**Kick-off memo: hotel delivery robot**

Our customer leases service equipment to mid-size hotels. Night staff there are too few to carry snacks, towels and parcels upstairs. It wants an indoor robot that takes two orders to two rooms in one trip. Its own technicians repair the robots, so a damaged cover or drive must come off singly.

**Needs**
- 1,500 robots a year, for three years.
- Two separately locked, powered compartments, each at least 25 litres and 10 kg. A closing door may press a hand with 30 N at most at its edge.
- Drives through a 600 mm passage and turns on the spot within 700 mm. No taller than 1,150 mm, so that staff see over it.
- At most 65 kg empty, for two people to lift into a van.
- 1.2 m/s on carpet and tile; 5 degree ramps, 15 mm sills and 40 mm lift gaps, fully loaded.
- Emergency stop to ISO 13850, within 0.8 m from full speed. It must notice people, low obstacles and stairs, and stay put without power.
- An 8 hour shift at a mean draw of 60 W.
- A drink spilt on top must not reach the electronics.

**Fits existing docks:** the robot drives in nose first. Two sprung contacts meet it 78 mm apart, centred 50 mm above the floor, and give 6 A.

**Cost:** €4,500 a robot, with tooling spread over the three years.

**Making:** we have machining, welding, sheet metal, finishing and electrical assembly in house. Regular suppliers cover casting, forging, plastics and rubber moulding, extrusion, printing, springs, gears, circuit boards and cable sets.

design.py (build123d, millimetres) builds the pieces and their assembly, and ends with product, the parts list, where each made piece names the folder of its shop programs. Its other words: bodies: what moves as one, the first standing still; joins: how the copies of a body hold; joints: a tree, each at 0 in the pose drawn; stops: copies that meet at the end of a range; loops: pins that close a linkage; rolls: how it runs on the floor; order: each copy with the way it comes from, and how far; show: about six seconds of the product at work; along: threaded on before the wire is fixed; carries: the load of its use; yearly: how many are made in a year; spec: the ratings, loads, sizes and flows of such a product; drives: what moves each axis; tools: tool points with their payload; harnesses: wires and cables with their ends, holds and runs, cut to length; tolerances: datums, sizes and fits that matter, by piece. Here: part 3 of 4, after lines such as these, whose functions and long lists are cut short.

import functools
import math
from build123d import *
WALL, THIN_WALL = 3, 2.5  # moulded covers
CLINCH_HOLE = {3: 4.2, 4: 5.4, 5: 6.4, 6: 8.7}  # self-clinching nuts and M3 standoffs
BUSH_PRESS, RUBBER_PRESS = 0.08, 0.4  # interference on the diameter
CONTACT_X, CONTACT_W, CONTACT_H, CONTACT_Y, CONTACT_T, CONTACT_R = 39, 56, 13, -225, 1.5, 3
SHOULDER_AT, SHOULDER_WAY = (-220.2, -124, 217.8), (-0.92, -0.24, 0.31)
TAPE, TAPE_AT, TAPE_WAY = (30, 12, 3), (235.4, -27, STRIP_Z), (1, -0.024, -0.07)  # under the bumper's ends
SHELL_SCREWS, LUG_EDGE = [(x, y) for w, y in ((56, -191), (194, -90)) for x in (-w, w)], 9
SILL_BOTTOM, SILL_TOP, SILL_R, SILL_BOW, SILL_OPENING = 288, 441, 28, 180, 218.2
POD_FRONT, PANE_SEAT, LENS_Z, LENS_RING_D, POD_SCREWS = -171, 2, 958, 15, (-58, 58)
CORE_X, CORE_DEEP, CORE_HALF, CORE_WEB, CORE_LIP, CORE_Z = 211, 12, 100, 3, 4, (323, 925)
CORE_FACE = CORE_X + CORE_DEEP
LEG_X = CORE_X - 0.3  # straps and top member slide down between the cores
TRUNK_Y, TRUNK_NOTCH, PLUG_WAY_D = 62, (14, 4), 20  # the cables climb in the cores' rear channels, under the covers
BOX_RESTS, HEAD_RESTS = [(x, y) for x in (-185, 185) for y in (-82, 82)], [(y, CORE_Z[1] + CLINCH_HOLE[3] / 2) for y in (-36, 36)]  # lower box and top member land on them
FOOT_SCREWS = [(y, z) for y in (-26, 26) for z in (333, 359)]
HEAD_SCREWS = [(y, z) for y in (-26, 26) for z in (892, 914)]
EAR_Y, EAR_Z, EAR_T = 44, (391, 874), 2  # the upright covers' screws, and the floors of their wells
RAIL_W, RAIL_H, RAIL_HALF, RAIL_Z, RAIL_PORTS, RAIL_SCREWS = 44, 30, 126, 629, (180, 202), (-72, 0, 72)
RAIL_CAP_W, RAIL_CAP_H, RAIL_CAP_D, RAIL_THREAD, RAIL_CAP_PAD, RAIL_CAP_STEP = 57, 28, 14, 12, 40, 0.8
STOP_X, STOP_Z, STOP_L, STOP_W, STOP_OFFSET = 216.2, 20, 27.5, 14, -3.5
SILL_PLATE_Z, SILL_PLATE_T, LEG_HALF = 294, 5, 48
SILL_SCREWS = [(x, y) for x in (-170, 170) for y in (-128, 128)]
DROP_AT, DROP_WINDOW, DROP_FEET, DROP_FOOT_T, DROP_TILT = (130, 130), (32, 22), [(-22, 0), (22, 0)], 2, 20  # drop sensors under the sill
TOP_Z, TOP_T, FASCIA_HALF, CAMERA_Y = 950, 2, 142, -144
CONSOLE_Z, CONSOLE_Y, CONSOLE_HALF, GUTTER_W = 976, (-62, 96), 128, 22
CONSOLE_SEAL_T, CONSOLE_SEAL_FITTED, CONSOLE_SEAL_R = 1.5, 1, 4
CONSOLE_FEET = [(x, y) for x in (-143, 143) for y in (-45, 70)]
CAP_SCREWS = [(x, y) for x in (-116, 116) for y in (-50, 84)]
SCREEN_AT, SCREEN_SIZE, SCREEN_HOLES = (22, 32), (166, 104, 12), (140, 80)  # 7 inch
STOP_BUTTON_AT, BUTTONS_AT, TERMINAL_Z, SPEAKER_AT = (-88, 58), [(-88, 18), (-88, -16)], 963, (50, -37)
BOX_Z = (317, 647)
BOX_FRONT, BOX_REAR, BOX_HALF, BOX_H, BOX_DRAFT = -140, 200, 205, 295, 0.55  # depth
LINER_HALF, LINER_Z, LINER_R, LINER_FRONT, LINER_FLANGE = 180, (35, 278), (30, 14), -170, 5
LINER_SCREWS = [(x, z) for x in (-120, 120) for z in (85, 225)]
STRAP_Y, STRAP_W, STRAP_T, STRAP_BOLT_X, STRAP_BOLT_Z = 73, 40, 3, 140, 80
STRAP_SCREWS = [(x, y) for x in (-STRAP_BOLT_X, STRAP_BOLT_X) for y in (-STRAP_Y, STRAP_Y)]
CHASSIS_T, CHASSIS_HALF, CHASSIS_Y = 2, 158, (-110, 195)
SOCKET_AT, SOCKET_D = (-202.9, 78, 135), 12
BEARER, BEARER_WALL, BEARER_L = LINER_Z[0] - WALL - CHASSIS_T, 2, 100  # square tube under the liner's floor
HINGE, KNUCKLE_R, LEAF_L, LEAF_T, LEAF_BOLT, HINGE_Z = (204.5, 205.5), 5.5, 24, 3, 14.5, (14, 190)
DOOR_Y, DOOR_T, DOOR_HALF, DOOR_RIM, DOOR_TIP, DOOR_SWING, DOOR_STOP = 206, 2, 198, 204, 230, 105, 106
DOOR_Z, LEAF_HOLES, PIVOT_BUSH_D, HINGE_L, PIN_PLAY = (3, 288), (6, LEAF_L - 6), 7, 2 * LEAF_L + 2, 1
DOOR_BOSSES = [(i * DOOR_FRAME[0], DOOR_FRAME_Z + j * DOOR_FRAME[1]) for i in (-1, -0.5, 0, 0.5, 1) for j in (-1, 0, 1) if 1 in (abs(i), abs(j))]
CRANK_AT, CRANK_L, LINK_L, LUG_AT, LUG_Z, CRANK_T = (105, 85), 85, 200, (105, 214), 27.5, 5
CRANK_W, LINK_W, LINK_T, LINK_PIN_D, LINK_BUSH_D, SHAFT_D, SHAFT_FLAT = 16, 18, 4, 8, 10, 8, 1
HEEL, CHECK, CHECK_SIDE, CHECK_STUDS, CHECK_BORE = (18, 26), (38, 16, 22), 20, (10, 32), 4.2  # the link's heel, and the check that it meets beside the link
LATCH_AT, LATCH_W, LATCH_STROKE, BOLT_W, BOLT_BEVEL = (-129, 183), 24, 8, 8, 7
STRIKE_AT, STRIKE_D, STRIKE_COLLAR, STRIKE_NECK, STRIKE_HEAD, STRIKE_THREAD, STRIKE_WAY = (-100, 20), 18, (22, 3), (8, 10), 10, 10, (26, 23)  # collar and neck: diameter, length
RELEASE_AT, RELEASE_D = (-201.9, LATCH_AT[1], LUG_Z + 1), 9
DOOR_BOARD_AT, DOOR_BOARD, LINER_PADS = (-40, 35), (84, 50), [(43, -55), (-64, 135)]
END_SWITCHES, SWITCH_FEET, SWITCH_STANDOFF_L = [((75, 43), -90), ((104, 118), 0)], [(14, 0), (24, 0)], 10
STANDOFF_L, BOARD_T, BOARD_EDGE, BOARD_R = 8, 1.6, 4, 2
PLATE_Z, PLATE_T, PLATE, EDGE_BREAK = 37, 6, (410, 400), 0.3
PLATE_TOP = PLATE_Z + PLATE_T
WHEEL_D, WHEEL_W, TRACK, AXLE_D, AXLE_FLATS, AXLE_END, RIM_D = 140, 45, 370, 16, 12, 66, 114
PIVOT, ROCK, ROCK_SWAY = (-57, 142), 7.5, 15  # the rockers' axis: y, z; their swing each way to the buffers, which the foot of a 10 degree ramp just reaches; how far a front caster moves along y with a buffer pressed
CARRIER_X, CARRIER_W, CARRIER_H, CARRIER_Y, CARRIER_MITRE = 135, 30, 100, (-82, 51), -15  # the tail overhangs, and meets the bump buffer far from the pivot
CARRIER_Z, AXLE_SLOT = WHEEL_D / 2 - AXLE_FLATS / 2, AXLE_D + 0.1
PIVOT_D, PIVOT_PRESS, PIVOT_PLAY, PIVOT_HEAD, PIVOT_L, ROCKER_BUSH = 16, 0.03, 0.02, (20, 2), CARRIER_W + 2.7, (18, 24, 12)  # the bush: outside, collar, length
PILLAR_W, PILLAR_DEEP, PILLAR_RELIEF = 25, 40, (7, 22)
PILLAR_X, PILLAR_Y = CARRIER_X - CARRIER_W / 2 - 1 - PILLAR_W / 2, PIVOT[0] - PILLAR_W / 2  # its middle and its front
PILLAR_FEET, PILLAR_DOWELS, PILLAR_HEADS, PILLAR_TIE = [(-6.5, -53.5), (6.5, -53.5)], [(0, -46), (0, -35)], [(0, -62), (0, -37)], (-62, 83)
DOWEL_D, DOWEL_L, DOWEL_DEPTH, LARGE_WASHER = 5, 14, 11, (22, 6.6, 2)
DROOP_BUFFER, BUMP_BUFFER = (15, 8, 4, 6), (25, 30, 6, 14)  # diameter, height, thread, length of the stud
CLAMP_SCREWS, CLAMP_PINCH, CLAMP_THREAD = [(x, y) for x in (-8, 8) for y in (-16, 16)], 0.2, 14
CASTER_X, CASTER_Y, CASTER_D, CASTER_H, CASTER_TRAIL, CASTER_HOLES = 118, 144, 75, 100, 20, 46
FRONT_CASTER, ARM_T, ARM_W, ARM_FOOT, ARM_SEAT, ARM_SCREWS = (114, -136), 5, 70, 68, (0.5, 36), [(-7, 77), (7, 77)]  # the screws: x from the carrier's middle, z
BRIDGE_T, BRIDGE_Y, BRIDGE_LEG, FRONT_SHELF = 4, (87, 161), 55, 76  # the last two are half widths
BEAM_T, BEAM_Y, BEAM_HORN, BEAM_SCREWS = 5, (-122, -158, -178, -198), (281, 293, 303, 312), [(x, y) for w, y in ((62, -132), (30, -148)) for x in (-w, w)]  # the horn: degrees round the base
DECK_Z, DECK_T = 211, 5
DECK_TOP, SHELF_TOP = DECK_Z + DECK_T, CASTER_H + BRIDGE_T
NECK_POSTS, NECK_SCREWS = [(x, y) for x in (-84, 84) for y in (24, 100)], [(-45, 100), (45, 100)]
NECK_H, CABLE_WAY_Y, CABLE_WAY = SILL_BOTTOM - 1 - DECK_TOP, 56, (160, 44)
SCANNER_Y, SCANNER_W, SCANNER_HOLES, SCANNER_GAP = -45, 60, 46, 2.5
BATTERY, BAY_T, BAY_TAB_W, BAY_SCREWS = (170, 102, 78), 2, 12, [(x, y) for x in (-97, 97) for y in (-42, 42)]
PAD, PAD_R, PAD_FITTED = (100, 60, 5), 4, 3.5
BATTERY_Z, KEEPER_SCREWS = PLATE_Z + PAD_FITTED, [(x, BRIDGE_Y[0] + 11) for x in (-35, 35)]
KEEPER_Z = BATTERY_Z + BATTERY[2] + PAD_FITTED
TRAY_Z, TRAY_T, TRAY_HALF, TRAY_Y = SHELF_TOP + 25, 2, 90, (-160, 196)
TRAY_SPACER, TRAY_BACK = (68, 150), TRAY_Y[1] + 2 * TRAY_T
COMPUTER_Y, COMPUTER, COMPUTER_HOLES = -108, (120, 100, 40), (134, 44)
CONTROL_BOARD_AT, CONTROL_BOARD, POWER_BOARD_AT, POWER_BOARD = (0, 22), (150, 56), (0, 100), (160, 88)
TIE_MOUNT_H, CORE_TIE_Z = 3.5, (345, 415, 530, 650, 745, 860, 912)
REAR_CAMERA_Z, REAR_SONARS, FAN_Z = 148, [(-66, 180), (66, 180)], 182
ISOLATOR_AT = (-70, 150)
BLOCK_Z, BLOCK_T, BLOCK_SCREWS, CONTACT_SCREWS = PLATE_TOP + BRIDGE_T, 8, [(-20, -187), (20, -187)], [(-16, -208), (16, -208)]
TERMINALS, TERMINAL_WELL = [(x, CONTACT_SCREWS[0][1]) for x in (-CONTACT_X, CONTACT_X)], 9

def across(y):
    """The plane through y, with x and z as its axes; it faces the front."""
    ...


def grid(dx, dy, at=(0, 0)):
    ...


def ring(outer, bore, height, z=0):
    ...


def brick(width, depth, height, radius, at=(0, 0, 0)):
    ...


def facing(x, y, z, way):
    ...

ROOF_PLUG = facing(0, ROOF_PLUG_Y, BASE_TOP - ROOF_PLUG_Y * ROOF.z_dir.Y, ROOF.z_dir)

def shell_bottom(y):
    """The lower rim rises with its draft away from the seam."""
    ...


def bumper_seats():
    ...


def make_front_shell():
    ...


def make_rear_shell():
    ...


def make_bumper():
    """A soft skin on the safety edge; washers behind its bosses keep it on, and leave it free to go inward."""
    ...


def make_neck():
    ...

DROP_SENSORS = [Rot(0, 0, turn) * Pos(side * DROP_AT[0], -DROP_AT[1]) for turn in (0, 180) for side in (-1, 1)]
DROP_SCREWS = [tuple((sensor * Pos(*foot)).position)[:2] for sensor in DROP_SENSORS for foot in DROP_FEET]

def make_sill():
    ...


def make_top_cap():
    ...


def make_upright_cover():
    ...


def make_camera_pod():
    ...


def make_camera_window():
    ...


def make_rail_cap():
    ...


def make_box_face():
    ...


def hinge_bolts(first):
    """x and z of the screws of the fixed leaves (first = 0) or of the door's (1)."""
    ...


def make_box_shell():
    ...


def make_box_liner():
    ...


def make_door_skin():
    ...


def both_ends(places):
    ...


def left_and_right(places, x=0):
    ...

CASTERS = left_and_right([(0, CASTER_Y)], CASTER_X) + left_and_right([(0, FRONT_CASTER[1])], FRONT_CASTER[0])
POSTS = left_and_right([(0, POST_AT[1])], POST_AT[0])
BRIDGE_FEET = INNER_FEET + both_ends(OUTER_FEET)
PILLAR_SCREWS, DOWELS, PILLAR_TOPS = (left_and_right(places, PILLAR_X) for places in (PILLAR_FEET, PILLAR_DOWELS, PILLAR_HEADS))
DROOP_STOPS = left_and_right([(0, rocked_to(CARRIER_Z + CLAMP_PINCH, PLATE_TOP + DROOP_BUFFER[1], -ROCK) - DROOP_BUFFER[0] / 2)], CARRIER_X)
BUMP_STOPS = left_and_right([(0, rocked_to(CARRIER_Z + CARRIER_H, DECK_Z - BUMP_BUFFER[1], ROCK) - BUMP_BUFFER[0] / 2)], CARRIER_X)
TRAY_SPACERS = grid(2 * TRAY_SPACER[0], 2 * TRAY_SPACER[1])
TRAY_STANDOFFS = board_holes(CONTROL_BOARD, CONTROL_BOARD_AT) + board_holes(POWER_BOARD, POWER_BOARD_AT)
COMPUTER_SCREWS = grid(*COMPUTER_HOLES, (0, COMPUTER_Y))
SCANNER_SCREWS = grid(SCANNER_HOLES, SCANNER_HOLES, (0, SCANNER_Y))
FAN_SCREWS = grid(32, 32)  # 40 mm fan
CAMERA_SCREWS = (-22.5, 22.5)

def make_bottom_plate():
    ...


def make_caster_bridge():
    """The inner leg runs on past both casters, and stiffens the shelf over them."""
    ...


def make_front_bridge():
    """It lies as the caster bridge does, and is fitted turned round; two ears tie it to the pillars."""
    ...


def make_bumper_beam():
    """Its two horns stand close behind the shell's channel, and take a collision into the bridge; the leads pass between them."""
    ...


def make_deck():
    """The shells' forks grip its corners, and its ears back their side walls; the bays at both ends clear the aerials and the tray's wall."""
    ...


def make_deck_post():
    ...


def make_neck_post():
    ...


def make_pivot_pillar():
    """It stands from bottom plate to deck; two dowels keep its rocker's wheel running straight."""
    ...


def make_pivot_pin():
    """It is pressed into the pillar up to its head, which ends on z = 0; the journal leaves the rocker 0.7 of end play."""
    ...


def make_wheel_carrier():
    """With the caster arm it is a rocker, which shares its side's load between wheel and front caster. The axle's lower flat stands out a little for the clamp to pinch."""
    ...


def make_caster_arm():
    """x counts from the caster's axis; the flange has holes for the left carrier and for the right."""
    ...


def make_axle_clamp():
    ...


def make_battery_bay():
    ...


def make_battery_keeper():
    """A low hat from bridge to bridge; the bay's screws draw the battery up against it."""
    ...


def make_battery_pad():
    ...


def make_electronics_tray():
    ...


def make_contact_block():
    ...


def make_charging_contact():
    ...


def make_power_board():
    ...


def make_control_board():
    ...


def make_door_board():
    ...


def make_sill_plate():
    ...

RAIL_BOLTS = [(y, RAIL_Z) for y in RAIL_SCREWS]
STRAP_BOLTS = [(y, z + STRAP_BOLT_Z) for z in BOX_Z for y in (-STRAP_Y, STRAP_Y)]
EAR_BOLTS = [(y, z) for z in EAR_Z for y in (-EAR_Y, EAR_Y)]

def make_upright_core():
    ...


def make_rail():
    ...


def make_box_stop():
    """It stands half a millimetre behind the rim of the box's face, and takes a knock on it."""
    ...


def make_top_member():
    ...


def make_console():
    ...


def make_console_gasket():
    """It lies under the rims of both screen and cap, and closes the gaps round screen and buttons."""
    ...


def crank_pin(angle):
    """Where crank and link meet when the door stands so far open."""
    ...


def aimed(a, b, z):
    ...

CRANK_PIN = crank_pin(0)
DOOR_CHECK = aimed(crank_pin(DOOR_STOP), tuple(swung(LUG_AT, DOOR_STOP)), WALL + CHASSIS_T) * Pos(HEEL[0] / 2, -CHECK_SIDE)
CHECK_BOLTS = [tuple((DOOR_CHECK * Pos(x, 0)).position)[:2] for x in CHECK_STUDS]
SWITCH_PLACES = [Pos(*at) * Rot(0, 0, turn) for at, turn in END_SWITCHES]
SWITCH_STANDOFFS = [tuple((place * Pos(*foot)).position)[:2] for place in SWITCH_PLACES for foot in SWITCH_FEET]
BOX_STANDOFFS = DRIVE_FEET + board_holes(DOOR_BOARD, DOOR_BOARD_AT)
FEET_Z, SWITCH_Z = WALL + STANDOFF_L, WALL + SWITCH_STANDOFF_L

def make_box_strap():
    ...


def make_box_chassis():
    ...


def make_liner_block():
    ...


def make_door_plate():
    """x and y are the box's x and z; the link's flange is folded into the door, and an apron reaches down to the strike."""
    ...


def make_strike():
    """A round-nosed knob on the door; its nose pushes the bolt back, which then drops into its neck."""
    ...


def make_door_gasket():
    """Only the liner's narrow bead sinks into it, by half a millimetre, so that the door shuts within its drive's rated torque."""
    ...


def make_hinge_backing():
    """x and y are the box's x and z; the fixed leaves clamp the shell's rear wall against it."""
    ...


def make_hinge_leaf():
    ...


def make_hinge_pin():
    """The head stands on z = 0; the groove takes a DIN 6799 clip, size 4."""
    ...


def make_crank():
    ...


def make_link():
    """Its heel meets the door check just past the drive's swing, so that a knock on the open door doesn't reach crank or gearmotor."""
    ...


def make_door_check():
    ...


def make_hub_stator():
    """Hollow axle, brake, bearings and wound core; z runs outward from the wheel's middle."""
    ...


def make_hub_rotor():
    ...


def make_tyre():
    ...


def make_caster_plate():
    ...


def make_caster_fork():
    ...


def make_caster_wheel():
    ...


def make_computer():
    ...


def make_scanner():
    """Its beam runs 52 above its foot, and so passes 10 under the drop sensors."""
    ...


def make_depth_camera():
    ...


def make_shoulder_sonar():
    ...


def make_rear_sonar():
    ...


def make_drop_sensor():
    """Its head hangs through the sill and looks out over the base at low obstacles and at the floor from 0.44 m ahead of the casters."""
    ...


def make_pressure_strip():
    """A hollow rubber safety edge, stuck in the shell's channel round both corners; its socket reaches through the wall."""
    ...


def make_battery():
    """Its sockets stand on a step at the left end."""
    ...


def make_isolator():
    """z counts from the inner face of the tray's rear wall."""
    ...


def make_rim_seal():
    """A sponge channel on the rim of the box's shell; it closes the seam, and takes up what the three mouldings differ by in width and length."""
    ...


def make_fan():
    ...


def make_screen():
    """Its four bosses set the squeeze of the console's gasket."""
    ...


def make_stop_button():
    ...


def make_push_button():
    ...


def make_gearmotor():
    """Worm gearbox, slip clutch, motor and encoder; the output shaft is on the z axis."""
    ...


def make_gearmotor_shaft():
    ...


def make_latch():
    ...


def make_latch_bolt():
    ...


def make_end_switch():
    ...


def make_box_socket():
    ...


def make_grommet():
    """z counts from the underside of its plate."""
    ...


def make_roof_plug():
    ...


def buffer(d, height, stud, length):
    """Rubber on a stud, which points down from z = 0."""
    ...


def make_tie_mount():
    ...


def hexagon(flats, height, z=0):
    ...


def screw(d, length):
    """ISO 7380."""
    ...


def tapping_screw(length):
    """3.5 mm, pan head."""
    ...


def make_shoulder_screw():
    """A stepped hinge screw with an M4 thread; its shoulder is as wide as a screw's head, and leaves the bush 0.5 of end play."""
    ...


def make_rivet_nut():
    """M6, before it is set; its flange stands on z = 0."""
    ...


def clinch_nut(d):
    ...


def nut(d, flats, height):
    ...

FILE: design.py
@functools.cache
def flanged_bush(bore, outer, collar, length):
    """ISO 3547; the collar, 1 thick, stands on z = 0."""
    with BuildPart() as bush:
        add([ring(collar, bore + 0.05, 1), ring(outer + BUSH_PRESS, bore + 0.05, length - 1, 1 - length)])
    return bush.part


def spacer(length):
    with BuildPart() as part:
        add([hexagon(7, length), ring(4, 0, 5, -5)])
        add(ring(4, 0, 9, length - 9), mode=Mode.SUBTRACT)
    return part.part


# ---------------------------------------------------------------- places

UP, DOWN, FRONT, REAR, LEFT, RIGHT = Rot(0, 0, 0), Rot(180, 0, 0), Rot(90, 0, 0), Rot(-90, 0, 0), Rot(0, -90, 0), Rot(0, 90, 0)  # where a piece's z points
ABOVE, BELOW, AHEAD, BEHIND, PORT, STARBOARD = [0, 0, 1], [0, 0, -1], [0, -1, 0], [0, 1, 0], [-1, 0, 0], [1, 0, 0]
HANDS, LEVELS, OUTWARD = ("left", "right"), ("lower", "upper"), (PORT, STARBOARD)
ENDS = [Rot(0, 0, 0), Rot(0, 0, 180)]
SIDES = ENDS[::-1]  # left, right
BOXES = [Pos(0, 0, z) for z in BOX_Z]
WHEELS = [side * Pos(TRACK / 2, 0, WHEEL_D / 2) * RIGHT * Rot(0, 0, 90) for side in SIDES]
CASTER_BOLTS = [p for caster in CASTERS for p in grid(CASTER_HOLES, CASTER_HOLES, caster)]
CONTACT_BOLTS = [(side * CONTACT_X + x, y) for side in (-1, 1) for x, y in CONTACT_SCREWS]
TRAY_TOP, CONSOLE_TOP, SILL_PLATE_TOP = TRAY_Z + TRAY_T, CONSOLE_Z + TOP_T, SILL_PLATE_Z + SILL_PLATE_T
PIVOTS = [Pos(0, *PIVOT) * way for way in (LEFT, RIGHT)]  # z runs outward from the robot's middle
PIVOT_END = PILLAR_X + PILLAR_W / 2 + PIVOT_L

TAPES = [Plane((s * TAPE_AT[0], *TAPE_AT[1:]), (-s * TAPE_WAY[1], 1, 0), (s, *TAPE_WAY[1:])).location for s in (-1, 1)]
CRANK, LINK_Z = aimed(CRANK_AT, CRANK_PIN, 0), LUG_Z - 1.25
DOOR, STRIKE = across(DOOR_Y + DOOR_T).location, Pos(STRIKE_AT[0], DOOR_Y, STRIKE_AT[1])
SHOULDER = facing(*SHOULDER_AT, SHOULDER_WAY).location
REAR_BRIDGE, FRONT_BRIDGE = "Caster bridge-1", "Front bridge-1"
TIES = {  # each tie mount: the copy that it sticks on, its place, the way it faces and the way the cables run
    "contacts": (FRONT_BRIDGE, (-35, -BRIDGE_Y[1] - 2 * BRIDGE_T, 85), AHEAD, ABOVE),
    "shoulder": ("Deck-1", (-150, -135, DECK_Z), BELOW, STARBOARD),
    "rear strip": (REAR_BRIDGE, (28, BRIDGE_Y[1] + 2 * BRIDGE_T, 88), BEHIND, STARBOARD),
    "right edge": ("Electronics tray-1", (TRAY_HALF - 6, 76, TRAY_TOP), ABOVE, BEHIND),
    "right corner": ("Electronics tray-1", (TRAY_HALF - 6, 128, TRAY_TOP), ABOVE, BEHIND),
    "rear": ("Electronics tray-1", (-25, 156, TRAY_TOP), ABOVE, STARBOARD),
    "front strip": (FRONT_BRIDGE, (28, -BRIDGE_Y[1] - 2 * BRIDGE_T, 88), AHEAD, STARBOARD),
    "deck front": ("Deck-1", (-14, 24, DECK_Z), BELOW, BEHIND),
    "deck rear": ("Deck-1", (-14, 96, DECK_Z), BELOW, BEHIND),
    "deck supply": ("Deck-1", (18, 24, DECK_Z), BELOW, BEHIND),
    "battery": ("Deck-1", (-106, 42, DECK_Z), BELOW, BEHIND),
    "to isolator": ("Deck-1", (-106, 120, DECK_Z), BELOW, BEHIND),
    "front sensors": ("Sill plate-1", (0, -10, SILL_PLATE_TOP), ABOVE, BEHIND),
    "rear sensors": ("Sill plate-1", (0, 100, SILL_PLATE_TOP), ABOVE, BEHIND),
    **{f"drop {k}": ("Sill plate-1", (side * 85, y, SILL_PLATE_TOP), ABOVE, STARBOARD) for k, (side, y) in enumerate(((-1, -98), (1, -98), (1, 114), (-1, 114)))},
    "camera bend": ("Top member-1", (22, 42, TOP_Z + TOP_T), ABOVE, BEHIND),
    "console": ("Top member-1", (-30, 78, TOP_Z + TOP_T), ABOVE, BEHIND),
    "camera lead": ("Top member-1", (0, -70, TOP_Z + TOP_T), ABOVE, BEHIND),
}
for k, (hand, s) in enumerate(zip(HANDS, (-1, 1))):
    TIES |= {f"{hand} wheel": (REAR_BRIDGE, (s * 106, BRIDGE_Y[0] + 10, SHELF_TOP), ABOVE, BEHIND),
             f"{hand} front": ("Electronics tray-1", (s * (TRAY_HALF - 7), -132, TRAY_TOP), ABOVE, BEHIND),
             f"{hand} middle": ("Electronics tray-1", (s * (TRAY_HALF - 7), -30, TRAY_TOP), ABOVE, BEHIND),
             f"{hand} way": ("Sill plate-1", (s * 110, TRUNK_Y, SILL_PLATE_TOP), ABOVE, STARBOARD),
             f"{hand} sill": ("Sill plate-1", (s * 168, TRUNK_Y, SILL_PLATE_TOP), ABOVE, STARBOARD),
             f"{hand} top": ("Top member-1", (s * 135, 108, TOP_Z + TOP_T), ABOVE, STARBOARD),
             **{f"{hand} core {i}": (f"Upright core-{k + 1}", (s * (CORE_X + CORE_WEB), TRUNK_Y, z), OUTWARD[k], ABOVE) for i, z in enumerate(CORE_TIE_Z)}}
for k, (level, z) in enumerate(zip(LEVELS, BOX_Z)):
    TIES |= {f"{level} {name}": (f"Box chassis-{k + 1}", (x, y, z + WALL + CHASSIS_T), ABOVE, along) for name, x, y, along in (
        ("supply", -120, 85, BEHIND), ("latch", -92, 105, BEHIND), ("motor", 48, 8, STARBOARD), ("switches", 22, 74, STARBOARD), ("far switch", 52, 100, BEHIND))}
    TIES[f"{level} wall"] = (f"Box chassis-{k + 1}", (-CHASSIS_HALF - 2 * CHASSIS_T, 88, z + 21), PORT, BEHIND)


def on(places, z, way=UP):
    return [Pos(x, y, z) * way for x, y in places]


def on_cores(places, x, way=RIGHT):
    return [side * Pos(x, y, z) * way for side in SIDES for y, z in places]


def in_boxes(places):
    return [box * place for box in BOXES for place in places]


def placed(piece, places):
    return [place * piece for place in places]


if __name__ == "__main__":
    leaf, pad, camera, push_button = make_hinge_leaf(), make_battery_pad(), make_depth_camera(), make_push_button()
    link_bush, standoff, washer = flanged_bush(LINK_PIN_D, LINK_BUSH_D, 15, LINK_T + 1), ring(CLINCH_HOLE[3], 3, STANDOFF_L), ring(*LARGE_WASHER)
    assembly = Compound(children=[
        Pos(0, 0, PLATE_Z) * make_bottom_plate(),  # Bottom plate-1
        Pos(0, 0, CASTER_H) * make_caster_bridge(),  # Caster bridge-1
        ENDS[1] * Pos(0, 0, CASTER_H) * make_front_bridge(),  # Front bridge-1
        *placed(make_bumper_beam(), [end * Pos(0, 0, CASTER_H - BEAM_T) for end in ENDS]),  # Bumper beam
        *placed(screw(5, 10), on(both_ends(BEAM_SCREWS), SHELF_TOP)),  # Beam screw
        *placed(clinch_nut(6), on(CASTER_BOLTS[:8], SHELF_TOP)),  # Caster nut
        *placed(make_caster_plate(), on(CASTERS, 0)),  # Caster plate
        *placed(make_caster_fork(), on(CASTERS, 0)),  # Caster fork
        *placed(make_caster_wheel(), [Pos(x, y + CASTER_TRAIL, CASTER_D / 2) * RIGHT for x, y in CASTERS]),  # Caster wheel
        *placed(screw(6, 12), on(CASTER_BOLTS, CASTER_H - 3, DOWN)),  # Caster screw
        *placed(make_deck_post(), on(POSTS, SHELF_TOP)),  # Deck post
        *placed(screw(6, 16), on(POSTS, CASTER_H, DOWN)),  # Post screw
        *placed(screw(5, 10), on(BRIDGE_FEET, PLATE_TOP + BRIDGE_T)),  # Bridge screw
        *placed(make_pivot_pillar(), [Pos(x, 0) for x in (-PILLAR_X, PILLAR_X)]),  # Pivot pillar
        *placed(ring(DOWEL_D, 0, DOWEL_L), on(DOWELS, PLATE_Z)),  # Pillar dowel
        *placed(screw(6, 16), on(PILLAR_SCREWS, PLATE_Z, DOWN)),  # Pillar screw
        *placed(screw(6, 16), [Pos(side * (PILLAR_X - PILLAR_W / 2 - BRIDGE_T), *PILLAR_TIE) * way for side, way in ((-1, RIGHT), (1, LEFT))]),  # Ear screw
        *placed(make_pivot_pin(), [pivot * Pos(0, 0, PILLAR_X - PILLAR_W / 2) for pivot in PIVOTS]),  # Pivot pin
        *placed(washer, [pivot * Pos(0, 0, PIVOT_END) for pivot in PIVOTS]),  # Pivot washer
        *placed(screw(6, 12), [pivot * Pos(0, 0, PIVOT_END + LARGE_WASHER[2]) for pivot in PIVOTS]),  # Pivot screw
        *placed(make_wheel_carrier(), [Pos(x, 0) for x in (-CARRIER_X, CARRIER_X)]),  # Wheel carrier
        *placed(flanged_bush(PIVOT_D, *ROCKER_BUSH), [pivot * Pos(0, 0, CARRIER_X) * way * Pos(0, 0, CARRIER_W / 2) for pivot in PIVOTS for way in (UP, DOWN)]),  # Rocker bush
        *placed(make_caster_arm(), [Pos(x, 0, CASTER_H) for x, _ in CASTERS[2:]]),  # Caster arm
        *placed(screw(6, 16), [Pos(x, CARRIER_Y[0] - ARM_T, z) * FRONT for x, z in left_and_right(ARM_SCREWS, CARRIER_X)]),  # Arm screw
        *placed(buffer(*DROOP_BUFFER), on(DROOP_STOPS, PLATE_TOP)),  # Droop buffer
        *placed(buffer(*BUMP_BUFFER), on(BUMP_STOPS, DECK_Z, DOWN)),  # Bump buffer
        *placed(nut(6, 10, 7), on(BUMP_STOPS, DECK_TOP)),  # Buffer nut
        *placed(make_hub_stator(), WHEELS),  # Hub stator
        *placed(make_hub_rotor(), WHEELS),  # Hub rotor
        *placed(make_tyre(), WHEELS),  # Tyre
        *placed(make_axle_clamp(), [side * Pos(CARRIER_X, 0, CARRIER_Z - PLATE_T) for side in SIDES]),  # Axle clamp
        *placed(screw(5, 16), [side * Pos(CARRIER_X + x, y, CARRIER_Z - PLATE_T) * DOWN for side in SIDES for x, y in CLAMP_SCREWS]),  # Clamp screw
        Pos(0, 0, KEEPER_Z) * make_battery_keeper(),  # Battery keeper-1
        *placed(screw(4, 6), on(both_ends(KEEPER_SCREWS), SHELF_TOP + BAY_T)),  # Keeper screw
        Pos(0, 0, PLATE_Z - BAY_T) * make_battery_bay(),  # Battery bay-1
        *placed(screw(4, 6), on(BAY_SCREWS, PLATE_Z - BAY_T, DOWN)),  # Bay screw
        *placed(pad, [Pos(0, 0, PLATE_Z), Pos(0, 0, KEEPER_Z - PAD[2])]),  # Battery pad
        Pos(0, 0, BATTERY_Z) * make_battery(),  # Battery-1
        Pos(0, 0, BLOCK_Z) * make_contact_block(),  # Contact block-1
        *placed(screw(4, 20), on(BLOCK_SCREWS, BLOCK_Z + BLOCK_T)),  # Block screw
        *placed(make_charging_contact(), on([(-CONTACT_X, 0), (CONTACT_X, 0)], BLOCK_Z + BLOCK_T)),  # Charging contact
        *placed(screw(4, 10), on(CONTACT_BOLTS, BLOCK_Z + BLOCK_T + CONTACT_T)),  # Contact screw
        *placed(clinch_nut(4), on(TERMINALS, BLOCK_Z + BLOCK_T, DOWN)),  # Terminal nut
        *placed(screw(4, 6), on(TERMINALS, BLOCK_Z + BLOCK_T + CONTACT_T)),  # Terminal screw
        *placed(spacer(TRAY_Z - SHELF_TOP), on(TRAY_SPACERS, SHELF_TOP)),  # Tray spacer
        Pos(0, 0, TRAY_Z) * make_electronics_tray(),  # Electronics tray-1
        *placed(screw(4, 8), on(TRAY_SPACERS, TRAY_TOP)),  # Tray screw
        *placed(standoff, on(TRAY_STANDOFFS, TRAY_Z)),  # Tray standoff
        Pos(*CONTROL_BOARD_AT, TRAY_Z + STANDOFF_L) * make_control_board(),  # Control board-1
        Pos(*POWER_BOARD_AT, TRAY_Z + STANDOFF_L) * make_power_board(),  # Power board-1
        *placed(screw(3, 6), on(TRAY_STANDOFFS, TRAY_Z + STANDOFF_L + BOARD_T)),  # Board screw
        Pos(0, COMPUTER_Y, TRAY_TOP) * make_computer(),  # Computer-1
        *placed(clinch_nut(4), on(COMPUTER_SCREWS, TRAY_Z, DOWN)),  # Computer nut
        *placed(screw(4, 8), on(COMPUTER_SCREWS, TRAY_TOP + 2)),  # Computer screw
        Pos(0, TRAY_BACK - TRAY_T, FAN_Z) * FRONT * make_fan(),  # Fan-1
        *placed(screw(3, 10), [Pos(x, TRAY_BACK, FAN_Z + z) * REAR for x, z in FAN_SCREWS]),  # Fan screw
        *placed(make_rear_sonar(), [Pos(x, TRAY_BACK, z) * REAR for x, z in REAR_SONARS]),  # Rear sonar
        Pos(ISOLATOR_AT[0], TRAY_BACK - TRAY_T, ISOLATOR_AT[1]) * REAR * make_isolator(),  # Isolator-1
        Pos(ISOLATOR_AT[0], TRAY_BACK, ISOLATOR_AT[1]) * REAR * nut(22, 27, 4),  # Isolator nut-1
        *placed(camera, [Pos(0, TRAY_BACK, REAR_CAMERA_Z) * REAR, Pos(0, CAMERA_Y, LENS_Z) * FRONT]),  # Depth camera
        *placed(screw(3, 6), [Pos(x, TRAY_BACK - TRAY_T, REAR_CAMERA_Z) * FRONT for x in CAMERA_SCREWS]),  # Camera screw
        *placed(screw(3, 6), [Pos(x, CAMERA_Y + TOP_T, LENS_Z) * REAR for x in CAMERA_SCREWS]),  # Camera screw
        Pos(0, 0, DECK_Z) * make_deck(),  # Deck-1
        *placed(screw(6, 16), on(POSTS + PILLAR_TOPS, DECK_TOP)),  # Deck screw
        Pos(0, SCANNER_Y, DECK_TOP) * make_scanner(),  # Laser scanner-1
        *placed(screw(3, 10), on(SCANNER_SCREWS, DECK_Z, DOWN)),  # Scanner screw
        *placed(make_neck_post(), on(NECK_POSTS, DECK_TOP)),  # Neck post
        *placed(screw(6, 16), on(NECK_POSTS, DECK_Z, DOWN) + on(NECK_POSTS, SILL_PLATE_TOP)),  # Neck post screw
        Pos(0, 0, DECK_TOP) * make_neck(),  # Neck-1
        *placed(screw(4, 8), on(NECK_SCREWS, DECK_TOP + THIN_WALL)),  # Neck screw
        ENDS[0] * make_front_shell(),  # Front shell-1
        ENDS[1] * make_rear_shell(),  # Rear shell-1
        *placed(screw(4, 8), [Pos(x, y, shell_bottom(y)) * DOWN for x, y in both_ends(SHELL_SCREWS)]),  # Shell screw
        *placed(make_pressure_strip(), ENDS),  # Pressure strip
        *placed(brick(*TAPE, 1), [end * tape for end in ENDS for tape in TAPES]),  # Bumper tape
        *placed(make_bumper(), ENDS),  # Bumper
        *placed(ring(12, 4.3, 1), [end * seat.location for end in ENDS for seat in bumper_seats()]),  # Bumper washer
        *placed(tapping_screw(13), [end * seat.offset(1).location for end in ENDS for seat in bumper_seats()]),  # Bumper screw
        SHOULDER * make_shoulder_sonar(),  # Shoulder sonar-1
        ROOF_PLUG.location * make_roof_plug(),  # Roof plug-1
        Pos(0, 0, SILL_PLATE_Z) * make_sill_plate(),  # Sill plate-1
        *placed(make_grommet(), [Pos(0, CABLE_WAY_Y, z) for z in (DECK_Z, SILL_PLATE_Z)]),  # Grommet
        *placed(make_drop_sensor(), [Pos(0, 0, SILL_PLATE_TOP) * sensor for sensor in DROP_SENSORS]),  # Drop sensor
        *placed(screw(3, 6), on(DROP_SCREWS, SILL_PLATE_TOP + DROP_FOOT_T)),  # Sensor screw
        *placed(spacer(BOX_Z[0] - STRAP_T - SILL_PLATE_TOP), on(BOX_RESTS, SILL_PLATE_TOP)),  # Box rest
        Location() * make_sill(),  # Sill-1
        *placed(screw(4, 10), on(SILL_SCREWS, SILL_BOTTOM, DOWN)),  # Sill screw
        *placed(make_upright_core(), SIDES),  # Upright core
        *placed(screw(5, 8), on_cores(FOOT_SCREWS, CORE_X + CORE_WEB)),  # Foot screw
        *placed(make_rail(), [side * Pos(0, 0, RAIL_Z) for side in SIDES]),  # Rail
        *placed(screw(5, 12), on_cores(RAIL_BOLTS, CORE_X + CORE_WEB)),  # Rail screw
        *placed(make_rail_cap(), [side * Pos(0, y, RAIL_Z) * way for side in SIDES for y, way in ((-RAIL_HALF, FRONT), (RAIL_HALF, REAR))]),  # Rail cap
        *placed(screw(4, 20), [side * Pos(x, 0, RAIL_Z) * way * Pos(0, 0, RAIL_HALF + RAIL_CAP_D - 3) for side in SIDES for way in (FRONT, REAR) for x in RAIL_PORTS]),  # Rail cap screw
        *placed(make_box_stop(), in_boxes([Pos(0, -CORE_HALF, STOP_Z) * FRONT * side * Pos(STOP_X, 0) for side in SIDES])),  # Box stop
        *placed(screw(4, 35), in_boxes([Pos(x, -CORE_HALF - STOP_L, STOP_Z) * FRONT for x in (-STOP_X, STOP_X)])),  # Stop screw
        Pos(0, 0, TOP_Z) * make_top_member(),  # Top member-1
        *placed(clinch_nut(5), on_cores(HEAD_SCREWS, LEG_X - TOP_T, LEFT)),  # Head nut
        *placed(standoff, on_cores(HEAD_RESTS, LEG_X - TOP_T)),  # Head rest
        *placed(screw(5, 8), on_cores(HEAD_SCREWS, CORE_X + CORE_WEB)),  # Head screw
        Location() * make_camera_pod(),  # Camera pod-1
        Location() * make_camera_window(),  # Camera window-1
        *placed(tapping_screw(9.5), [Pos(x, CAMERA_Y + TOP_T, LENS_Z) * REAR for x in POD_SCREWS]),  # Pod screw
        Pos(0, 0, CONSOLE_Z) * make_console(),  # Console-1
        *placed(clinch_nut(4), on(CONSOLE_FEET, TOP_Z, DOWN)),  # Console nut
        *placed(screw(4, 8), on(CONSOLE_FEET, TOP_Z + 2 * TOP_T)),  # Console screw
        Pos(0, 0, CONSOLE_TOP) * make_console_gasket(),  # Console gasket-1
        Pos(*SCREEN_AT, CONSOLE_TOP) * make_screen(),  # Touch screen-1
        *placed(screw(3, 6), on(grid(*SCREEN_HOLES, SCREEN_AT), CONSOLE_Z, DOWN)),  # Screen screw
        Pos(*SPEAKER_AT, CONSOLE_Z - 9) * brick(44, 24, 9, 4),  # Speaker-1
        Pos(*STOP_BUTTON_AT, CONSOLE_TOP) * make_stop_button(),  # Stop button-1
        Pos(*STOP_BUTTON_AT, CONSOLE_Z - 4) * nut(22, 27, 4),  # Stop button nut-1
        Pos(*BUTTONS_AT[0], CONSOLE_TOP) * push_button,  # Power button-1
        Pos(*BUTTONS_AT[1], CONSOLE_TOP) * push_button,  # Release button-1
        *placed(nut(16, 19, 3), on(BUTTONS_AT, CONSOLE_Z - 3)),  # Button nut
        *placed(make_upright_cover(), SIDES),  # Upright cover
        *placed(screw(4, 6), on_cores(EAR_BOLTS, CORE_FACE + EAR_T)),  # Cover screw
        Location() * make_top_cap(),  # Top cap-1
        *placed(clinch_nut(4), on(CAP_SCREWS, CONSOLE_Z, DOWN)),  # Top nut
        *placed(screw(4, 8), on(CAP_SCREWS, CONSOLE_TOP + CONSOLE_SEAL_FITTED + WALL)),  # Top screw
        *placed(make_box_shell(), BOXES),  # Box shell
        *placed(make_rim_seal(), BOXES),  # Rim seal
        *placed(make_rivet_nut(), in_boxes([Pos(*RELEASE_AT) * LEFT * Pos(0, 0, 0.1)])),  # Release nut
        *placed(screw(6, 10), in_boxes([Pos(*RELEASE_AT) * LEFT * Pos(0, 0, 1.6)])),  # Release screw
        *placed(make_box_face(), BOXES),  # Box face
        *placed(make_box_liner(), BOXES),  # Box liner
        *placed(tapping_screw(13), in_boxes([Pos(x, LINER_FRONT + WALL, z) * REAR for x, z in LINER_SCREWS])),  # Liner screw
        *placed(make_liner_block(), in_boxes(on(LINER_PADS, LINER_Z[0] - BEARER / 2))),  # Liner block
        *placed(make_box_chassis(), in_boxes([Pos(0, 0, WALL)])),  # Box chassis
        *placed(clinch_nut(5), in_boxes(on(STRAP_SCREWS, WALL + CHASSIS_T))),  # Strap nut
        *placed(make_box_strap(), in_boxes([Pos(0, y, -STRAP_T) for y in (-STRAP_Y, STRAP_Y)])),  # Box strap
        *placed(screw(5, 12), in_boxes(on(STRAP_SCREWS, -STRAP_T, DOWN))),  # Strap screw
        *placed(clinch_nut(5), in_boxes([Pos(0, y, STRAP_BOLT_Z) * side * Pos(LEG_X - STRAP_T, 0) * LEFT for y in (-STRAP_Y, STRAP_Y) for side in SIDES])),  # Box nut
        *placed(screw(5, 8), on_cores(STRAP_BOLTS[:2], CORE_X + CORE_WEB) + on_cores(STRAP_BOLTS[2:], CORE_X + CORE_WEB)),  # Box screw
        *placed(standoff, in_boxes(on(BOX_STANDOFFS, WALL))),  # Box standoff
        *placed(ring(CLINCH_HOLE[3], 3, SWITCH_STANDOFF_L), in_boxes(on(SWITCH_STANDOFFS, WALL))),  # Switch standoff
        *placed(screw(3, 6), in_boxes(on(BOX_STANDOFFS, FEET_Z + BOARD_T) + on(SWITCH_STANDOFFS, SWITCH_Z + BOARD_T))),  # Drive screw
        *placed(make_door_board(), in_boxes([Pos(*DOOR_BOARD_AT, FEET_Z)])),  # Door board
        *placed(make_box_socket(), in_boxes([Pos(*SOCKET_AT) * LEFT * Pos(0, 0, 0.1)])),  # Box socket
        *placed(make_gearmotor(), in_boxes([Pos(*CRANK_AT)])),  # Gearmotor
        *placed(make_gearmotor_shaft(), in_boxes([CRANK])),  # Gearmotor shaft
        *placed(make_crank(), in_boxes([CRANK * Pos(0, 0, LUG_Z)])),  # Crank
        *placed(ring(3, 0, 5, -5), in_boxes([CRANK * Pos(SHAFT_FLAT - SHAFT_D / 2 - 5, 0, LUG_Z + CRANK_T / 2) * LEFT])),  # Set screw
        *placed(make_link(), in_boxes([aimed(CRANK_PIN, LUG_AT, LINK_Z - LINK_T)])),  # Link
        *placed(link_bush, in_boxes(on([CRANK_PIN, LUG_AT], LINK_Z))),  # Link bush
        *placed(make_shoulder_screw(), in_boxes(on([CRANK_PIN, LUG_AT], LUG_Z, DOWN))),  # Shoulder screw
        *placed(clinch_nut(4), in_boxes(on([LUG_AT], LUG_Z + DOOR_T))),  # Lug nut
        *placed(make_door_check(), in_boxes([DOOR_CHECK])),  # Door check
        *placed(ring(4, 0, 30), in_boxes(on(CHECK_BOLTS, WALL))),  # Check stud
        *placed(nut(4, 7, 5), in_boxes(on(CHECK_BOLTS, WALL + CHASSIS_T + CHECK[2]))),  # Check nut
        *placed(make_end_switch(), in_boxes(SWITCH_PLACES)),  # End switch
        *placed(make_latch(), in_boxes([Pos(*LATCH_AT)])),  # Latch
        *placed(make_latch_bolt(), in_boxes([Pos(*LATCH_AT)])),  # Latch bolt
        *placed(make_door_plate(), in_boxes([DOOR])),  # Door plate
        *placed(make_strike(), in_boxes([STRIKE * FRONT])),  # Strike
        *placed(washer, in_boxes([STRIKE * REAR * Pos(0, 0, DOOR_T)])),  # Strike washer
        *placed(screw(6, 12), in_boxes([STRIKE * REAR * Pos(0, 0, DOOR_T + LARGE_WASHER[2])])),  # Strike screw
        *placed(make_door_gasket(), in_boxes([DOOR * Pos(0, 0, DOOR_T)])),  # Door gasket
        *placed(make_door_skin(), BOXES),  # Door skin
        *placed(tapping_screw(9.5), in_boxes([Pos(x, DOOR_Y, z) * FRONT for x, z in DOOR_BOSSES])),  # Door screw
        *placed(leaf, in_boxes([Pos(*HINGE, z) for z in HINGE_Z] + [Pos(*HINGE, z + 2 * LEAF_L + 1) * DOWN for z in HINGE_Z])),  # Hinge leaf

        *placed(flanged_bush(5, PIVOT_BUSH_D, 11, 20), in_boxes([Pos(*HINGE, z + top) for top in (LEAF_L, 2 * LEAF_L + 1) for z in HINGE_Z])),  # Hinge bush
        *placed(make_hinge_pin(), in_boxes([Pos(*HINGE, z + HINGE_L) for z in HINGE_Z])),  # Hinge pin
        *placed(ring(9, 4, 0.7) - Pos(-4, 0) * Box(8, 3.4, 2), in_boxes([Pos(*HINGE, z - PIN_PLAY - 0.9) for z in HINGE_Z])),  # Pin clip
        *placed(make_hinge_backing(), in_boxes([across(BOX_REAR - WALL).location])),  # Hinge backing
        *placed(screw(3, 10), in_boxes([Pos(x, BOX_REAR + LEAF_T, z) * REAR for x, z in hinge_bolts(0)] + [Pos(x, DOOR_Y, z) * FRONT for x, z in hinge_bolts(1)])),  # Hinge screw
        *placed(nut(3, 5.5, 3.8), in_boxes([Pos(x, DOOR_Y + DOOR_T + LEAF_T, z) * REAR for x, z in hinge_bolts(1)])),  # Hinge nut
        *placed(make_tie_mount(), [Plane(at, Vector(along).cross(Vector(way)), way).location for _, at, way, along in TIES.values()]),  # Tie mount
    ])


# ---------------------------------------------------------------- the product

BASE_GREY, BOX_GREY, DARK = "#77737c plastic", "#636168 plastic", "#202226 plastic"


def some(name, count, lot=0):
    """The names of the first so many copies, or of a later lot of as many."""
    return [f"{name}-{lot * count + i + 1}" for i in range(count)]


def one(name, lot=0):
    return f"{name}-{lot + 1}"


def put(copies, way=ABOVE, travel=30):
    return {"put": [copies] if isinstance(copies, str) else copies, "from": way, "travel": travel}


def from_both_sides(name, count, first_lot=0):
    return [put(some(name, count, first_lot + k), OUTWARD[k]) for k in (0, 1)]


def group(name, first, steps, way=ABOVE, travel=200):
    return [{"group": name, "steps": [{"put": [first]}, *steps]}, put("@" + name, way, travel)]


def made(material, finish, *names, **more):
    return {name: {"folder": name.lower().replace(" ", "_"), "material": material, "finish": finish, **more} for name in names}


def standard(size, *names):
    # Metric screws have a locking patch against the shaking
    return {name: {"bought": size} for name in names}


def unit(what, material, finish, grams, threads=()):
    return {"bought": what, "material": material, "finish": finish, "grams": grams, **({"threads": list(threads)} if threads else {})}


def thread(d, pitch, z0, z1, at=(0, 0), male=False):
    return {"male": male, "d": d, "pitch": pitch, "from": [*at, z0], "to": [*at, z1]}


def joined(how, copies, to):
    return [[copy, to, how] for copy in copies]


def hinge(name, parent, at, axis, **more):
    return {"name": name, "type": "hinge", "on": parent, "moves": name, "at": at, "axis": axis, **more}


def crank_swing():
    """The crank's turn from the shut door to the open one."""
    return math.floor((CRANK.orientation.Z - aimed(CRANK_AT, crank_pin(DOOR_SWING), 0).orientation.Z) % 360)


HUB_MOTOR = "hub servo motor wheel 140 mm 24 V 150 W, 8.5 N m at 164 rpm, with built-in CAN drive, 4096-count encoder and spring-applied 8 N m brake, IP65"
CASTER = "swivel castor 75 mm, plate 60 x 60, polyurethane tread, 50 kg"
GEARMOTOR = "worm gear motor 24 V 6 W, 150:1, self-locking, 8 mm D shaft, with slip clutch set between 0.8 and 1.1 N m and Hall encoder"
LATCH = "solenoid bolt lock 24 V 8 W, 8 mm stroke, spring return, with manual release"
PUSH_BUTTON = "short-body momentary push switch 16 mm 24 V 3 A, IP65"

PIECES = {
    **made("ABS", BASE_GREY, "Front shell", "Rear shell"),
    **made("TPU", "#6c6672 plastic", "Bumper"),
    **made("ABS", BOX_GREY, "Box face", "Door skin"),
    **made("PP", BOX_GREY, "Box shell"),
    **made("ABS", "light grey plastic", "Box liner"),
    **made("PC-ABS", DARK, "Neck", "Sill", "Top cap", "Rail cap"),
    **made("PC-ABS", "#44474c plastic", "Camera pod"),
    **made("PC-ABS", "#a9adb0 paint", "Upright cover", inside=DARK),
    **made("PC", "#08080a plastic", "Camera window"),  # black, passes infrared
    **made("mild steel S235", "black paint", "Bottom plate", "Caster bridge", "Front bridge", "Bumper beam", "Sill plate", "Box strap"),
    **made("mild steel S235", "zinc steel", "Axle clamp", "Caster arm", "Battery bay", "Battery keeper", "Hinge backing"),
    **made("structural steel S355", "zinc steel", "Crank", "Link"),
    **made("aluminium 5052-H32", "aluminium", "Deck", "Electronics tray", "Box chassis", "Door plate"),
    **made("aluminium 5052-H32", "black paint", "Top member", "Console"),
    **made("aluminium 6063-T6", "black paint", "Upright core", "Rail"),
    **made("aluminium 6063-T6", "anodised aluminium", "Hinge leaf"),
    **made("aluminium 6063-T6", "aluminium", "Liner block"),
    **made("aluminium 6061-T6", "aluminium", "Deck post", "Neck post", "Wheel carrier", "Pivot pillar"),
    **made("stainless steel 303", "stainless steel", "Hinge pin", "Pivot pin", "Strike"),
    **made("brass C260", "nickel", "Charging contact"),
    **made("acetal (POM)", "black plastic", "Contact block", "Box stop", "Door check"),
    **made("foam", "black foam", "Battery pad", "Door gasket", "Console gasket"),
    **made("FR4", "green plastic", "Power board", "Control board", "Door board"),
    "Hub stator": unit(HUB_MOTOR, "steel", "steel", 2200),
    "Hub rotor": unit(HUB_MOTOR, "aluminium", "aluminium", 1270),
    "Tyre": unit(HUB_MOTOR, "rubber", "black rubber", 300),
    "Caster plate": unit(CASTER, "steel", "zinc steel", 140),
    "Caster fork": unit(CASTER, "steel", "zinc steel", 170),
    "Caster wheel": unit(CASTER, "PA6", "dark grey plastic", 120),
    "Battery": unit("lithium-ion battery pack 25.2 V 20 Ah (7S4P) with protection board, RS485 gauge, thermistor and XT60 socket", "PVC", "blue plastic", 2600),
    "Computer": unit("fanless navigation computer 12 V 15 W with CAN, Wi-Fi, 4G and lift radio", "aluminium", "black paint", 700),
    "Laser scanner": unit("laser scanner 270 degrees 25 m, 5 V 2 W", "PC", "black plastic", 180, (thread(3, 0.5, 0, 7, p) for p in grid(SCANNER_HOLES, SCANNER_HOLES))),
    "Depth camera": unit("depth camera USB-C 5 V 2 W", "aluminium", "dark grey paint", 50, (thread(3, 0.5, 0, 6, (x, 0)) for x in CAMERA_SCREWS)),
    "Shoulder sonar": unit("flush ultrasonic sensor 5 V 0.1 W, RS485, in a rubber sleeve", "rubber", BASE_GREY, 10),
    "Rear sonar": unit("ultrasonic sensor 18 mm 5 V 0.1 W, RS485, in a rubber sleeve", "rubber", "black plastic", 14),
    "Drop sensor": unit("time-of-flight sensor, 8 x 8 zones over 45 degrees, 4 m, 5 V 0.4 W, RS485", "ABS", "black plastic", 14),
    "Pressure strip": unit("self-adhesive rubber safety edge switch 15 x 18 x 680 with 8k2 end resistor and socket, 30 V 0.01 A", "rubber", "black rubber", 95),
    "Isolator": unit("battery isolator switch with removable key and screw terminals, 22 mm, 32 V 50 A", "PA6", "black plastic", 55, [thread(22, 1, 0, 27, male=True)]),
    "Isolator nut": unit("panel nut M22 x 1", "PA6", "black plastic", 2, [thread(22, 1, 0, 4)]),
    "Fan": unit("fan 40 x 10, 12 V 1 W", "PBT-GF30", "black plastic", 15, (thread(3, 0.5, 0, 10, p) for p in FAN_SCREWS)),
    "Touch screen": unit("7 inch touch screen USB-C 5 V 4 W with audio amplifier, sealed front", "ABS", "black plastic", 280, (thread(3, 0.5, 0, 6, p) for p in grid(*SCREEN_HOLES))),
    "Speaker": unit("box speaker 4 ohm 2 W with self-adhesive back", "ABS", "black plastic", 12),
    "Stop button": unit("short-body emergency stop switch 22 mm, 18 deep behind the panel, 2 NC, 24 V 3 A, IP65", "PA6", "red plastic", 30, [thread(22, 1, 0, -10, male=True)]),
    "Stop button nut": unit("panel nut M22 x 1", "PA6", "black plastic", 2, [thread(22, 1, 0, 4)]),
    "Power button": unit(PUSH_BUTTON, "stainless steel 304", "stainless steel", 14, [thread(16, 1, 0, -10, male=True)]),
    "Release button": unit(PUSH_BUTTON, "stainless steel 304", "stainless steel", 14, [thread(16, 1, 0, -10, male=True)]),
    "Button nut": unit("panel nut M16 x 1", "brass", "nickel", 3, [thread(16, 1, 0, 3)]),
    "Gearmotor": unit(GEARMOTOR, "zinc", "zinc steel", 165),
    "Gearmotor shaft": unit(GEARMOTOR, "steel", "steel", 6),
    "Latch": unit(LATCH, "steel", "zinc steel", 80),
    "Latch bolt": unit(LATCH, "steel", "steel", 10),
    "End switch": unit("flat inductive proximity sensor 8 mm range, 24 V 0.2 W, NPN", "ABS", "yellow plastic", 8),
    "Box socket": unit("panel socket Micro-Fit 2x2 in a 12 mm rubber bush, with leads", "rubber", "black plastic", 3),
    "Bumper tape": unit("double-sided foam tape 30 x 12 x 3", "foam", "black foam", 0.5),
    "Grommet": unit("rubber edge grommet for 5 mm plate, 370 long", "rubber", "black rubber", 8),
    "Tie mount": unit("self-adhesive cable tie mount 12 x 12", "PA6", "black plastic", 0.4),
    "Rim seal": unit("push-on sponge rubber edge channel for 3 mm sheet, 1340 long", "foam", "black foam", 15),
    "Roof plug": unit("rubber blanking plug for an 18 mm hole", "rubber", "dark grey rubber", 1.2),
    "Rocker bush": unit("flanged polymer plain bush 16 x 18 x 12", "PA6", "dark grey plastic", 1.2),
    "Hinge bush": unit("flanged polymer plain bush 5 x 7 x 20", "PA6", "dark grey plastic", 0.6),
    "Link bush": unit("flanged polymer plain bush 8 x 10 x 5", "PA6", "dark grey plastic", 0.3),
    "Droop buffer": unit("polyurethane buffer 15 x 8, 90 Shore A, with stud M4 x 6", "TPU", "black rubber", 4, [thread(4, 0.7, 0, -DROOP_BUFFER[3], male=True)]),
    "Bump buffer": unit("polyurethane buffer 25 x 30, 90 Shore A, with stud M6 x 14", "TPU", "black rubber", 27, [thread(6, 1, 0, -BUMP_BUFFER[3], male=True)]),
    "Shoulder screw": unit("shoulder screw 8 x 5.5, M4 with locking patch", "steel", "blackened steel", 6, [thread(4, 0.7, 0, -5, male=True)]),
    "Tray spacer": unit("hexagon spacer M4 x 25, male-female", "brass", "nickel", 8, [thread(4, 0.7, 0, -5, male=True), thread(4, 0.7, TRAY_Z - SHELF_TOP, TRAY_Z - SHELF_TOP - 9)]),
    "Box rest": unit("hexagon spacer M4 x 15, male-female", "brass", "nickel", 5, [thread(4, 0.7, 0, -5, male=True)]),
    "Release nut": unit("blind rivet nut M6, flat head", "aluminium", "aluminium", 2, [thread(6, 1, 1.5, -11)]),
    "Release screw": unit("security screw M6 x 10, button head with pin", "stainless steel 304", "stainless steel", 3, [thread(6, 1, 0, -10, male=True)]),
    "Bumper washer": unit("large washer ISO 7093, 4.3 x 12 x 1", "steel", "zinc steel", 0.8),
    **{name: unit("large washer ISO 7094, 6.6 x 22 x 2", "steel", "zinc steel", 5.4) for name in ("Pivot washer", "Strike washer")},
    **standard("ISO7380 M3x6", "Sensor screw", "Board screw", "Camera screw", "Screen screw", "Drive screw"),
    **standard("ISO7380 M3x10", "Fan screw", "Scanner screw", "Hinge screw"),
    **standard("ISO7380 M4x6", "Bay screw", "Keeper screw", "Terminal screw", "Cover screw"),
    **standard("ISO7380 M4x8", "Tray screw", "Computer screw", "Neck screw", "Shell screw", "Console screw", "Top screw"),
    **standard("ISO7380 M4x10", "Contact screw", "Sill screw"),
    **standard("ISO7380 M4x20", "Block screw", "Rail cap screw"),
    **standard("ISO7380 M4x35", "Stop screw"),
    **standard("ISO7380 M5x8", "Foot screw", "Head screw", "Box screw"),
    **standard("ISO7380 M5x10", "Bridge screw", "Beam screw"),
    **standard("ISO7380 M5x12", "Rail screw", "Strap screw"),
    **standard("ISO7380 M5x16", "Clamp screw"),
    **standard("ISO7380 M6x12", "Caster screw", "Pivot screw", "Strike screw"),
    **standard("ISO7380 M6x16", "Post screw", "Deck screw", "Neck post screw", "Pillar screw", "Ear screw", "Arm screw"),
    **standard("TAPPING 3.5x9.5", "Pod screw", "Door screw"),
    **standard("TAPPING 3.5x13", "Bumper screw", "Liner screw"),
    **standard("CLINCH M4", "Computer nut", "Console nut", "Top nut", "Lug nut", "Terminal nut"),
    **standard("CLINCH M5", "Head nut", "Strap nut", "Box nut"),
    **standard("CLINCH M6", "Caster nut"),
    **standard("STANDOFF M3x8", "Tray standoff", "Box standoff", "Head rest"),
    **standard("STANDOFF M3x10", "Switch standoff"),
    **standard("ISO10511 M3", "Hinge nut"),
    **standard("ISO10511 M4", "Check nut"),
    **standard("ISO7040 M6", "Buffer nut"),
    **standard("STUD M4x30", "Check stud"),
    **standard("ISO2338 5x14", "Pillar dowel"),
    **standard("ISO4026 M3x5", "Set screw"),
    **standard("DIN6799 4", "Pin clip"),
}

MOUNTS = dict(zip(TIES, some("Tie mount", len(TIES))))
BODIES, JOINTS, STOPS, LOOPS, DRIVES = {"frame": ["Bottom plate-1"]}, [], [], [], []
JOINS = [
    *joined("press", some("Tray standoff", len(TRAY_STANDOFFS)) + some("Computer nut", 4) + some("Rear sonar", 2), "Electronics tray-1"),
    *joined("press", some("Head nut", 8) + some("Head rest", 4) + some("Console nut", 4), "Top member-1"),
    *joined("press", some("Top nut", 4), "Console-1"),
    *([MOUNTS[tie], host, "glue"] for tie, (host, *_) in TIES.items()),
    *joined("press", ["Shoulder sonar-1", "Roof plug-1"], "Front shell-1"), ["Camera window-1", "Camera pod-1", "glue"], ["Speaker-1", "Console-1", "glue"],
    ["Battery pad-1", "Battery bay-1", "glue"], ["Battery pad-2", "Battery keeper-1", "glue"], ["Console gasket-1", "Console-1", "glue"],
    ["Grommet-1", "Deck-1", "snap"], ["Grommet-2", "Sill plate-1", "snap"],
    *([one("Terminal nut", k), one("Charging contact", k), "press"] for k in range(2)),
    *joined("press", some("Caster nut", 8), REAR_BRIDGE),
    ["Pressure strip-1", "Front shell-1", "glue"], ["Pressure strip-2", "Rear shell-1", "glue"],
    *(join for k, shell in enumerate(("Front shell-1", "Rear shell-1")) for to in (shell, one("Bumper", k)) for join in joined("glue", some("Bumper tape", 2, k), to)),
]

for k, hand in enumerate(HANDS):
    side, rocker, wheel = OUTWARD[k][0], f"{hand} suspension", f"{hand} wheel"
    carrier, bushes = one("Wheel carrier", k), some("Rocker bush", 2, k)
    BODIES[rocker] = [carrier, one("Hub stator", k), one("Axle clamp", k), *bushes, *some("Clamp screw", 4, k),
                      one("Caster arm", k), *some("Arm screw", 2, k), one("Caster plate", 2 + k), *some("Caster screw", 4, 2 + k)]
    BODIES[wheel] = [one("Hub rotor", k), one("Tyre", k)]
    JOINS += joined("press", bushes, carrier) + joined("press", [one("Pivot pin", k), *some("Pillar dowel", 2, k)], one("Pivot pillar", k))
    JOINTS += [hinge(rocker, "frame", [side * CARRIER_X, *PIVOT], STARBOARD, range=[-ROCK, ROCK]), hinge(wheel, rocker, [side * TRACK / 2, 0, WHEEL_D / 2], STARBOARD)]
    STOPS += [{"joint": rocker, "at": ROCK, "between": [carrier, one("Bump buffer", k)]}, {"joint": rocker, "at": -ROCK, "between": [carrier, one("Droop buffer", k)]}]
    DRIVES.append({"joint": wheel, "by": [one("Hub stator", k), one("Hub rotor", k)], "rated": 8.5, "peak": 25.5, "speed": 982, "brake": True})  # 1.2 m/s, 146 W; the peak only at a crawl

for k, (x, y) in enumerate(CASTERS):
    swivel, wheel = f"caster swivel {k + 1}", f"caster wheel {k + 1}"
    BODIES[swivel], BODIES[wheel] = [one("Caster fork", k)], [one("Caster wheel", k)]
    JOINTS += [hinge(swivel, "frame" if y > 0 else f"{HANDS[k % 2]} suspension", [x, y, CASTER_H - 9], ABOVE), hinge(wheel, swivel, [x, y + CASTER_TRAIL, CASTER_D / 2], STARBOARD)]

for k, (level, z) in enumerate(zip(LEVELS, BOX_Z)):
    door, crank, link, latch = (f"{level} {what}" for what in ("door", "crank", "link", "latch"))
    unlocked, pins, bushes = {latch: LATCH_STROKE}, some("Shoulder screw", 2, k), some("Link bush", 2, k)
    BODIES[door] = [*(one(name, k) for name in ("Door plate", "Door skin", "Door gasket", "Lug nut", "Strike", "Strike washer", "Strike screw")), pins[1], *some("Door screw", len(DOOR_BOSSES), k),
                    *some("Hinge leaf", 2, 2 * k + 1), *some("Hinge bush", 2, 2 * k + 1), *some("Hinge screw", 4, 2 * k + 1), *some("Hinge nut", 4, k)]
    BODIES[crank] = [one("Crank", k), one("Gearmotor shaft", k), one("Set screw", k), pins[0]]
    BODIES[link], BODIES[latch] = [one("Link", k), *bushes], [one("Latch bolt", k)]
    JOINS += [*joined("press", some("Strap nut", 4, k) + some("Check stud", 2, k) + some("Box standoff", len(BOX_STANDOFFS), k), one("Box chassis", k)),
              *joined("press", some("Switch standoff", len(SWITCH_STANDOFFS), k), one("Box chassis", k)),
              [one("Box socket", k), one("Box shell", k), "press"], *([nut, one("Box strap", 2 * k + i // 2), "press"] for i, nut in enumerate(some("Box nut", 4, k))),
              *joined("press", bushes, one("Link", k)), *joined("glue", some("Liner block", 2, k), one("Box chassis", k)),
              *([*pair, "press"] for pair in zip(some("Hinge bush", 4, k), some("Hinge leaf", 4, k))),
              [one("Lug nut", k), one("Door plate", k), "press"], [one("Door gasket", k), one("Door plate", k), "glue"],
              [one("Rim seal", k), one("Box shell", k), "press"], [one("Release nut", k), one("Box shell", k), "crimp"]]
    JOINTS += [{"name": latch, "type": "slide", "on": "frame", "moves": latch, "at": [*LATCH_AT, z + STRIKE_AT[1]], "axis": PORT, "range": [0, LATCH_STROKE]},
               hinge(crank, "frame", [*CRANK_AT, z + LUG_Z], BELOW, range=[0, crank_swing()], after=unlocked),
               hinge(link, crank, [*CRANK_PIN, z + LINK_Z], ABOVE),
               hinge(door, "frame", [*HINGE, z + HINGE_Z[0] + LEAF_L], BELOW, range=[0, DOOR_STOP], after=unlocked)]
    LOOPS.append({"between": [link, door], "at": [*LUG_AT, z + LINK_Z], "axis": ABOVE})
    STOPS.append({"joint": door, "at": DOOR_STOP, "between": [one("Link", k), one("Door check", k)]})
    DRIVES += [{"joint": crank, "by": [one("Gearmotor", k), one("Gearmotor shaft", k)], "rated": 0.8, "peak": 0.8, "speed": 150, "brake": True},  # the clutch may slip from 0.8
               {"joint": latch, "by": [one("Latch", k), one("Latch bolt", k)], "rated": 5, "peak": 8, "speed": 80}]  # the coil only draws the bolt, and its own spring throws it


def tie_mounts(*hosts):
    """They are stuck on, one face at a time."""
    faces = [put([MOUNTS[tie] for tie, (host, _, faces, _) in TIES.items() if host in hosts and faces == way], way, 15) for way in (ABOVE, BELOW, AHEAD, BEHIND, *OUTWARD)]
    return [step for step in faces if step["put"]]


def caster_steps(k):
    return [put([one(f"Caster {part}", k) for part in ("plate", "fork", "wheel")], BELOW, 100), put(some("Caster screw", 4, k), BELOW, 110)]


def bridge_steps(k, bridge, *more):
    return group(f"bridge {k + 1}", bridge, [put(one("Bumper beam", k), BELOW, 70), put(some("Beam screw", 4, k)), *more, *tie_mounts(bridge)])


def pillar_steps(k):
    return group(f"{HANDS[k]} pillar", one("Pivot pillar", k), [put(one("Pivot pin", k), OUTWARD[1 - k], 70)])


def drive_steps(k):
    bushes = [put(one("Rocker bush", 2 * k + i), OUTWARD[(k + i) % 2]) for i in (0, 1)]
    return [*group(f"{HANDS[k]} rocker", one("Wheel carrier", k), [*bushes, put(one("Caster arm", k), AHEAD), put(some("Arm screw", 2, k), AHEAD)], OUTWARD[k], 140),
            put(one("Pivot washer", k), OUTWARD[k]), put(one("Pivot screw", k), OUTWARD[k]), *caster_steps(2 + k),
            put([one("Hub stator", k), one("Hub rotor", k), one("Tyre", k)], BELOW, 140), put(one("Axle clamp", k), BELOW), put(some("Clamp screw", 4, k), BELOW)]
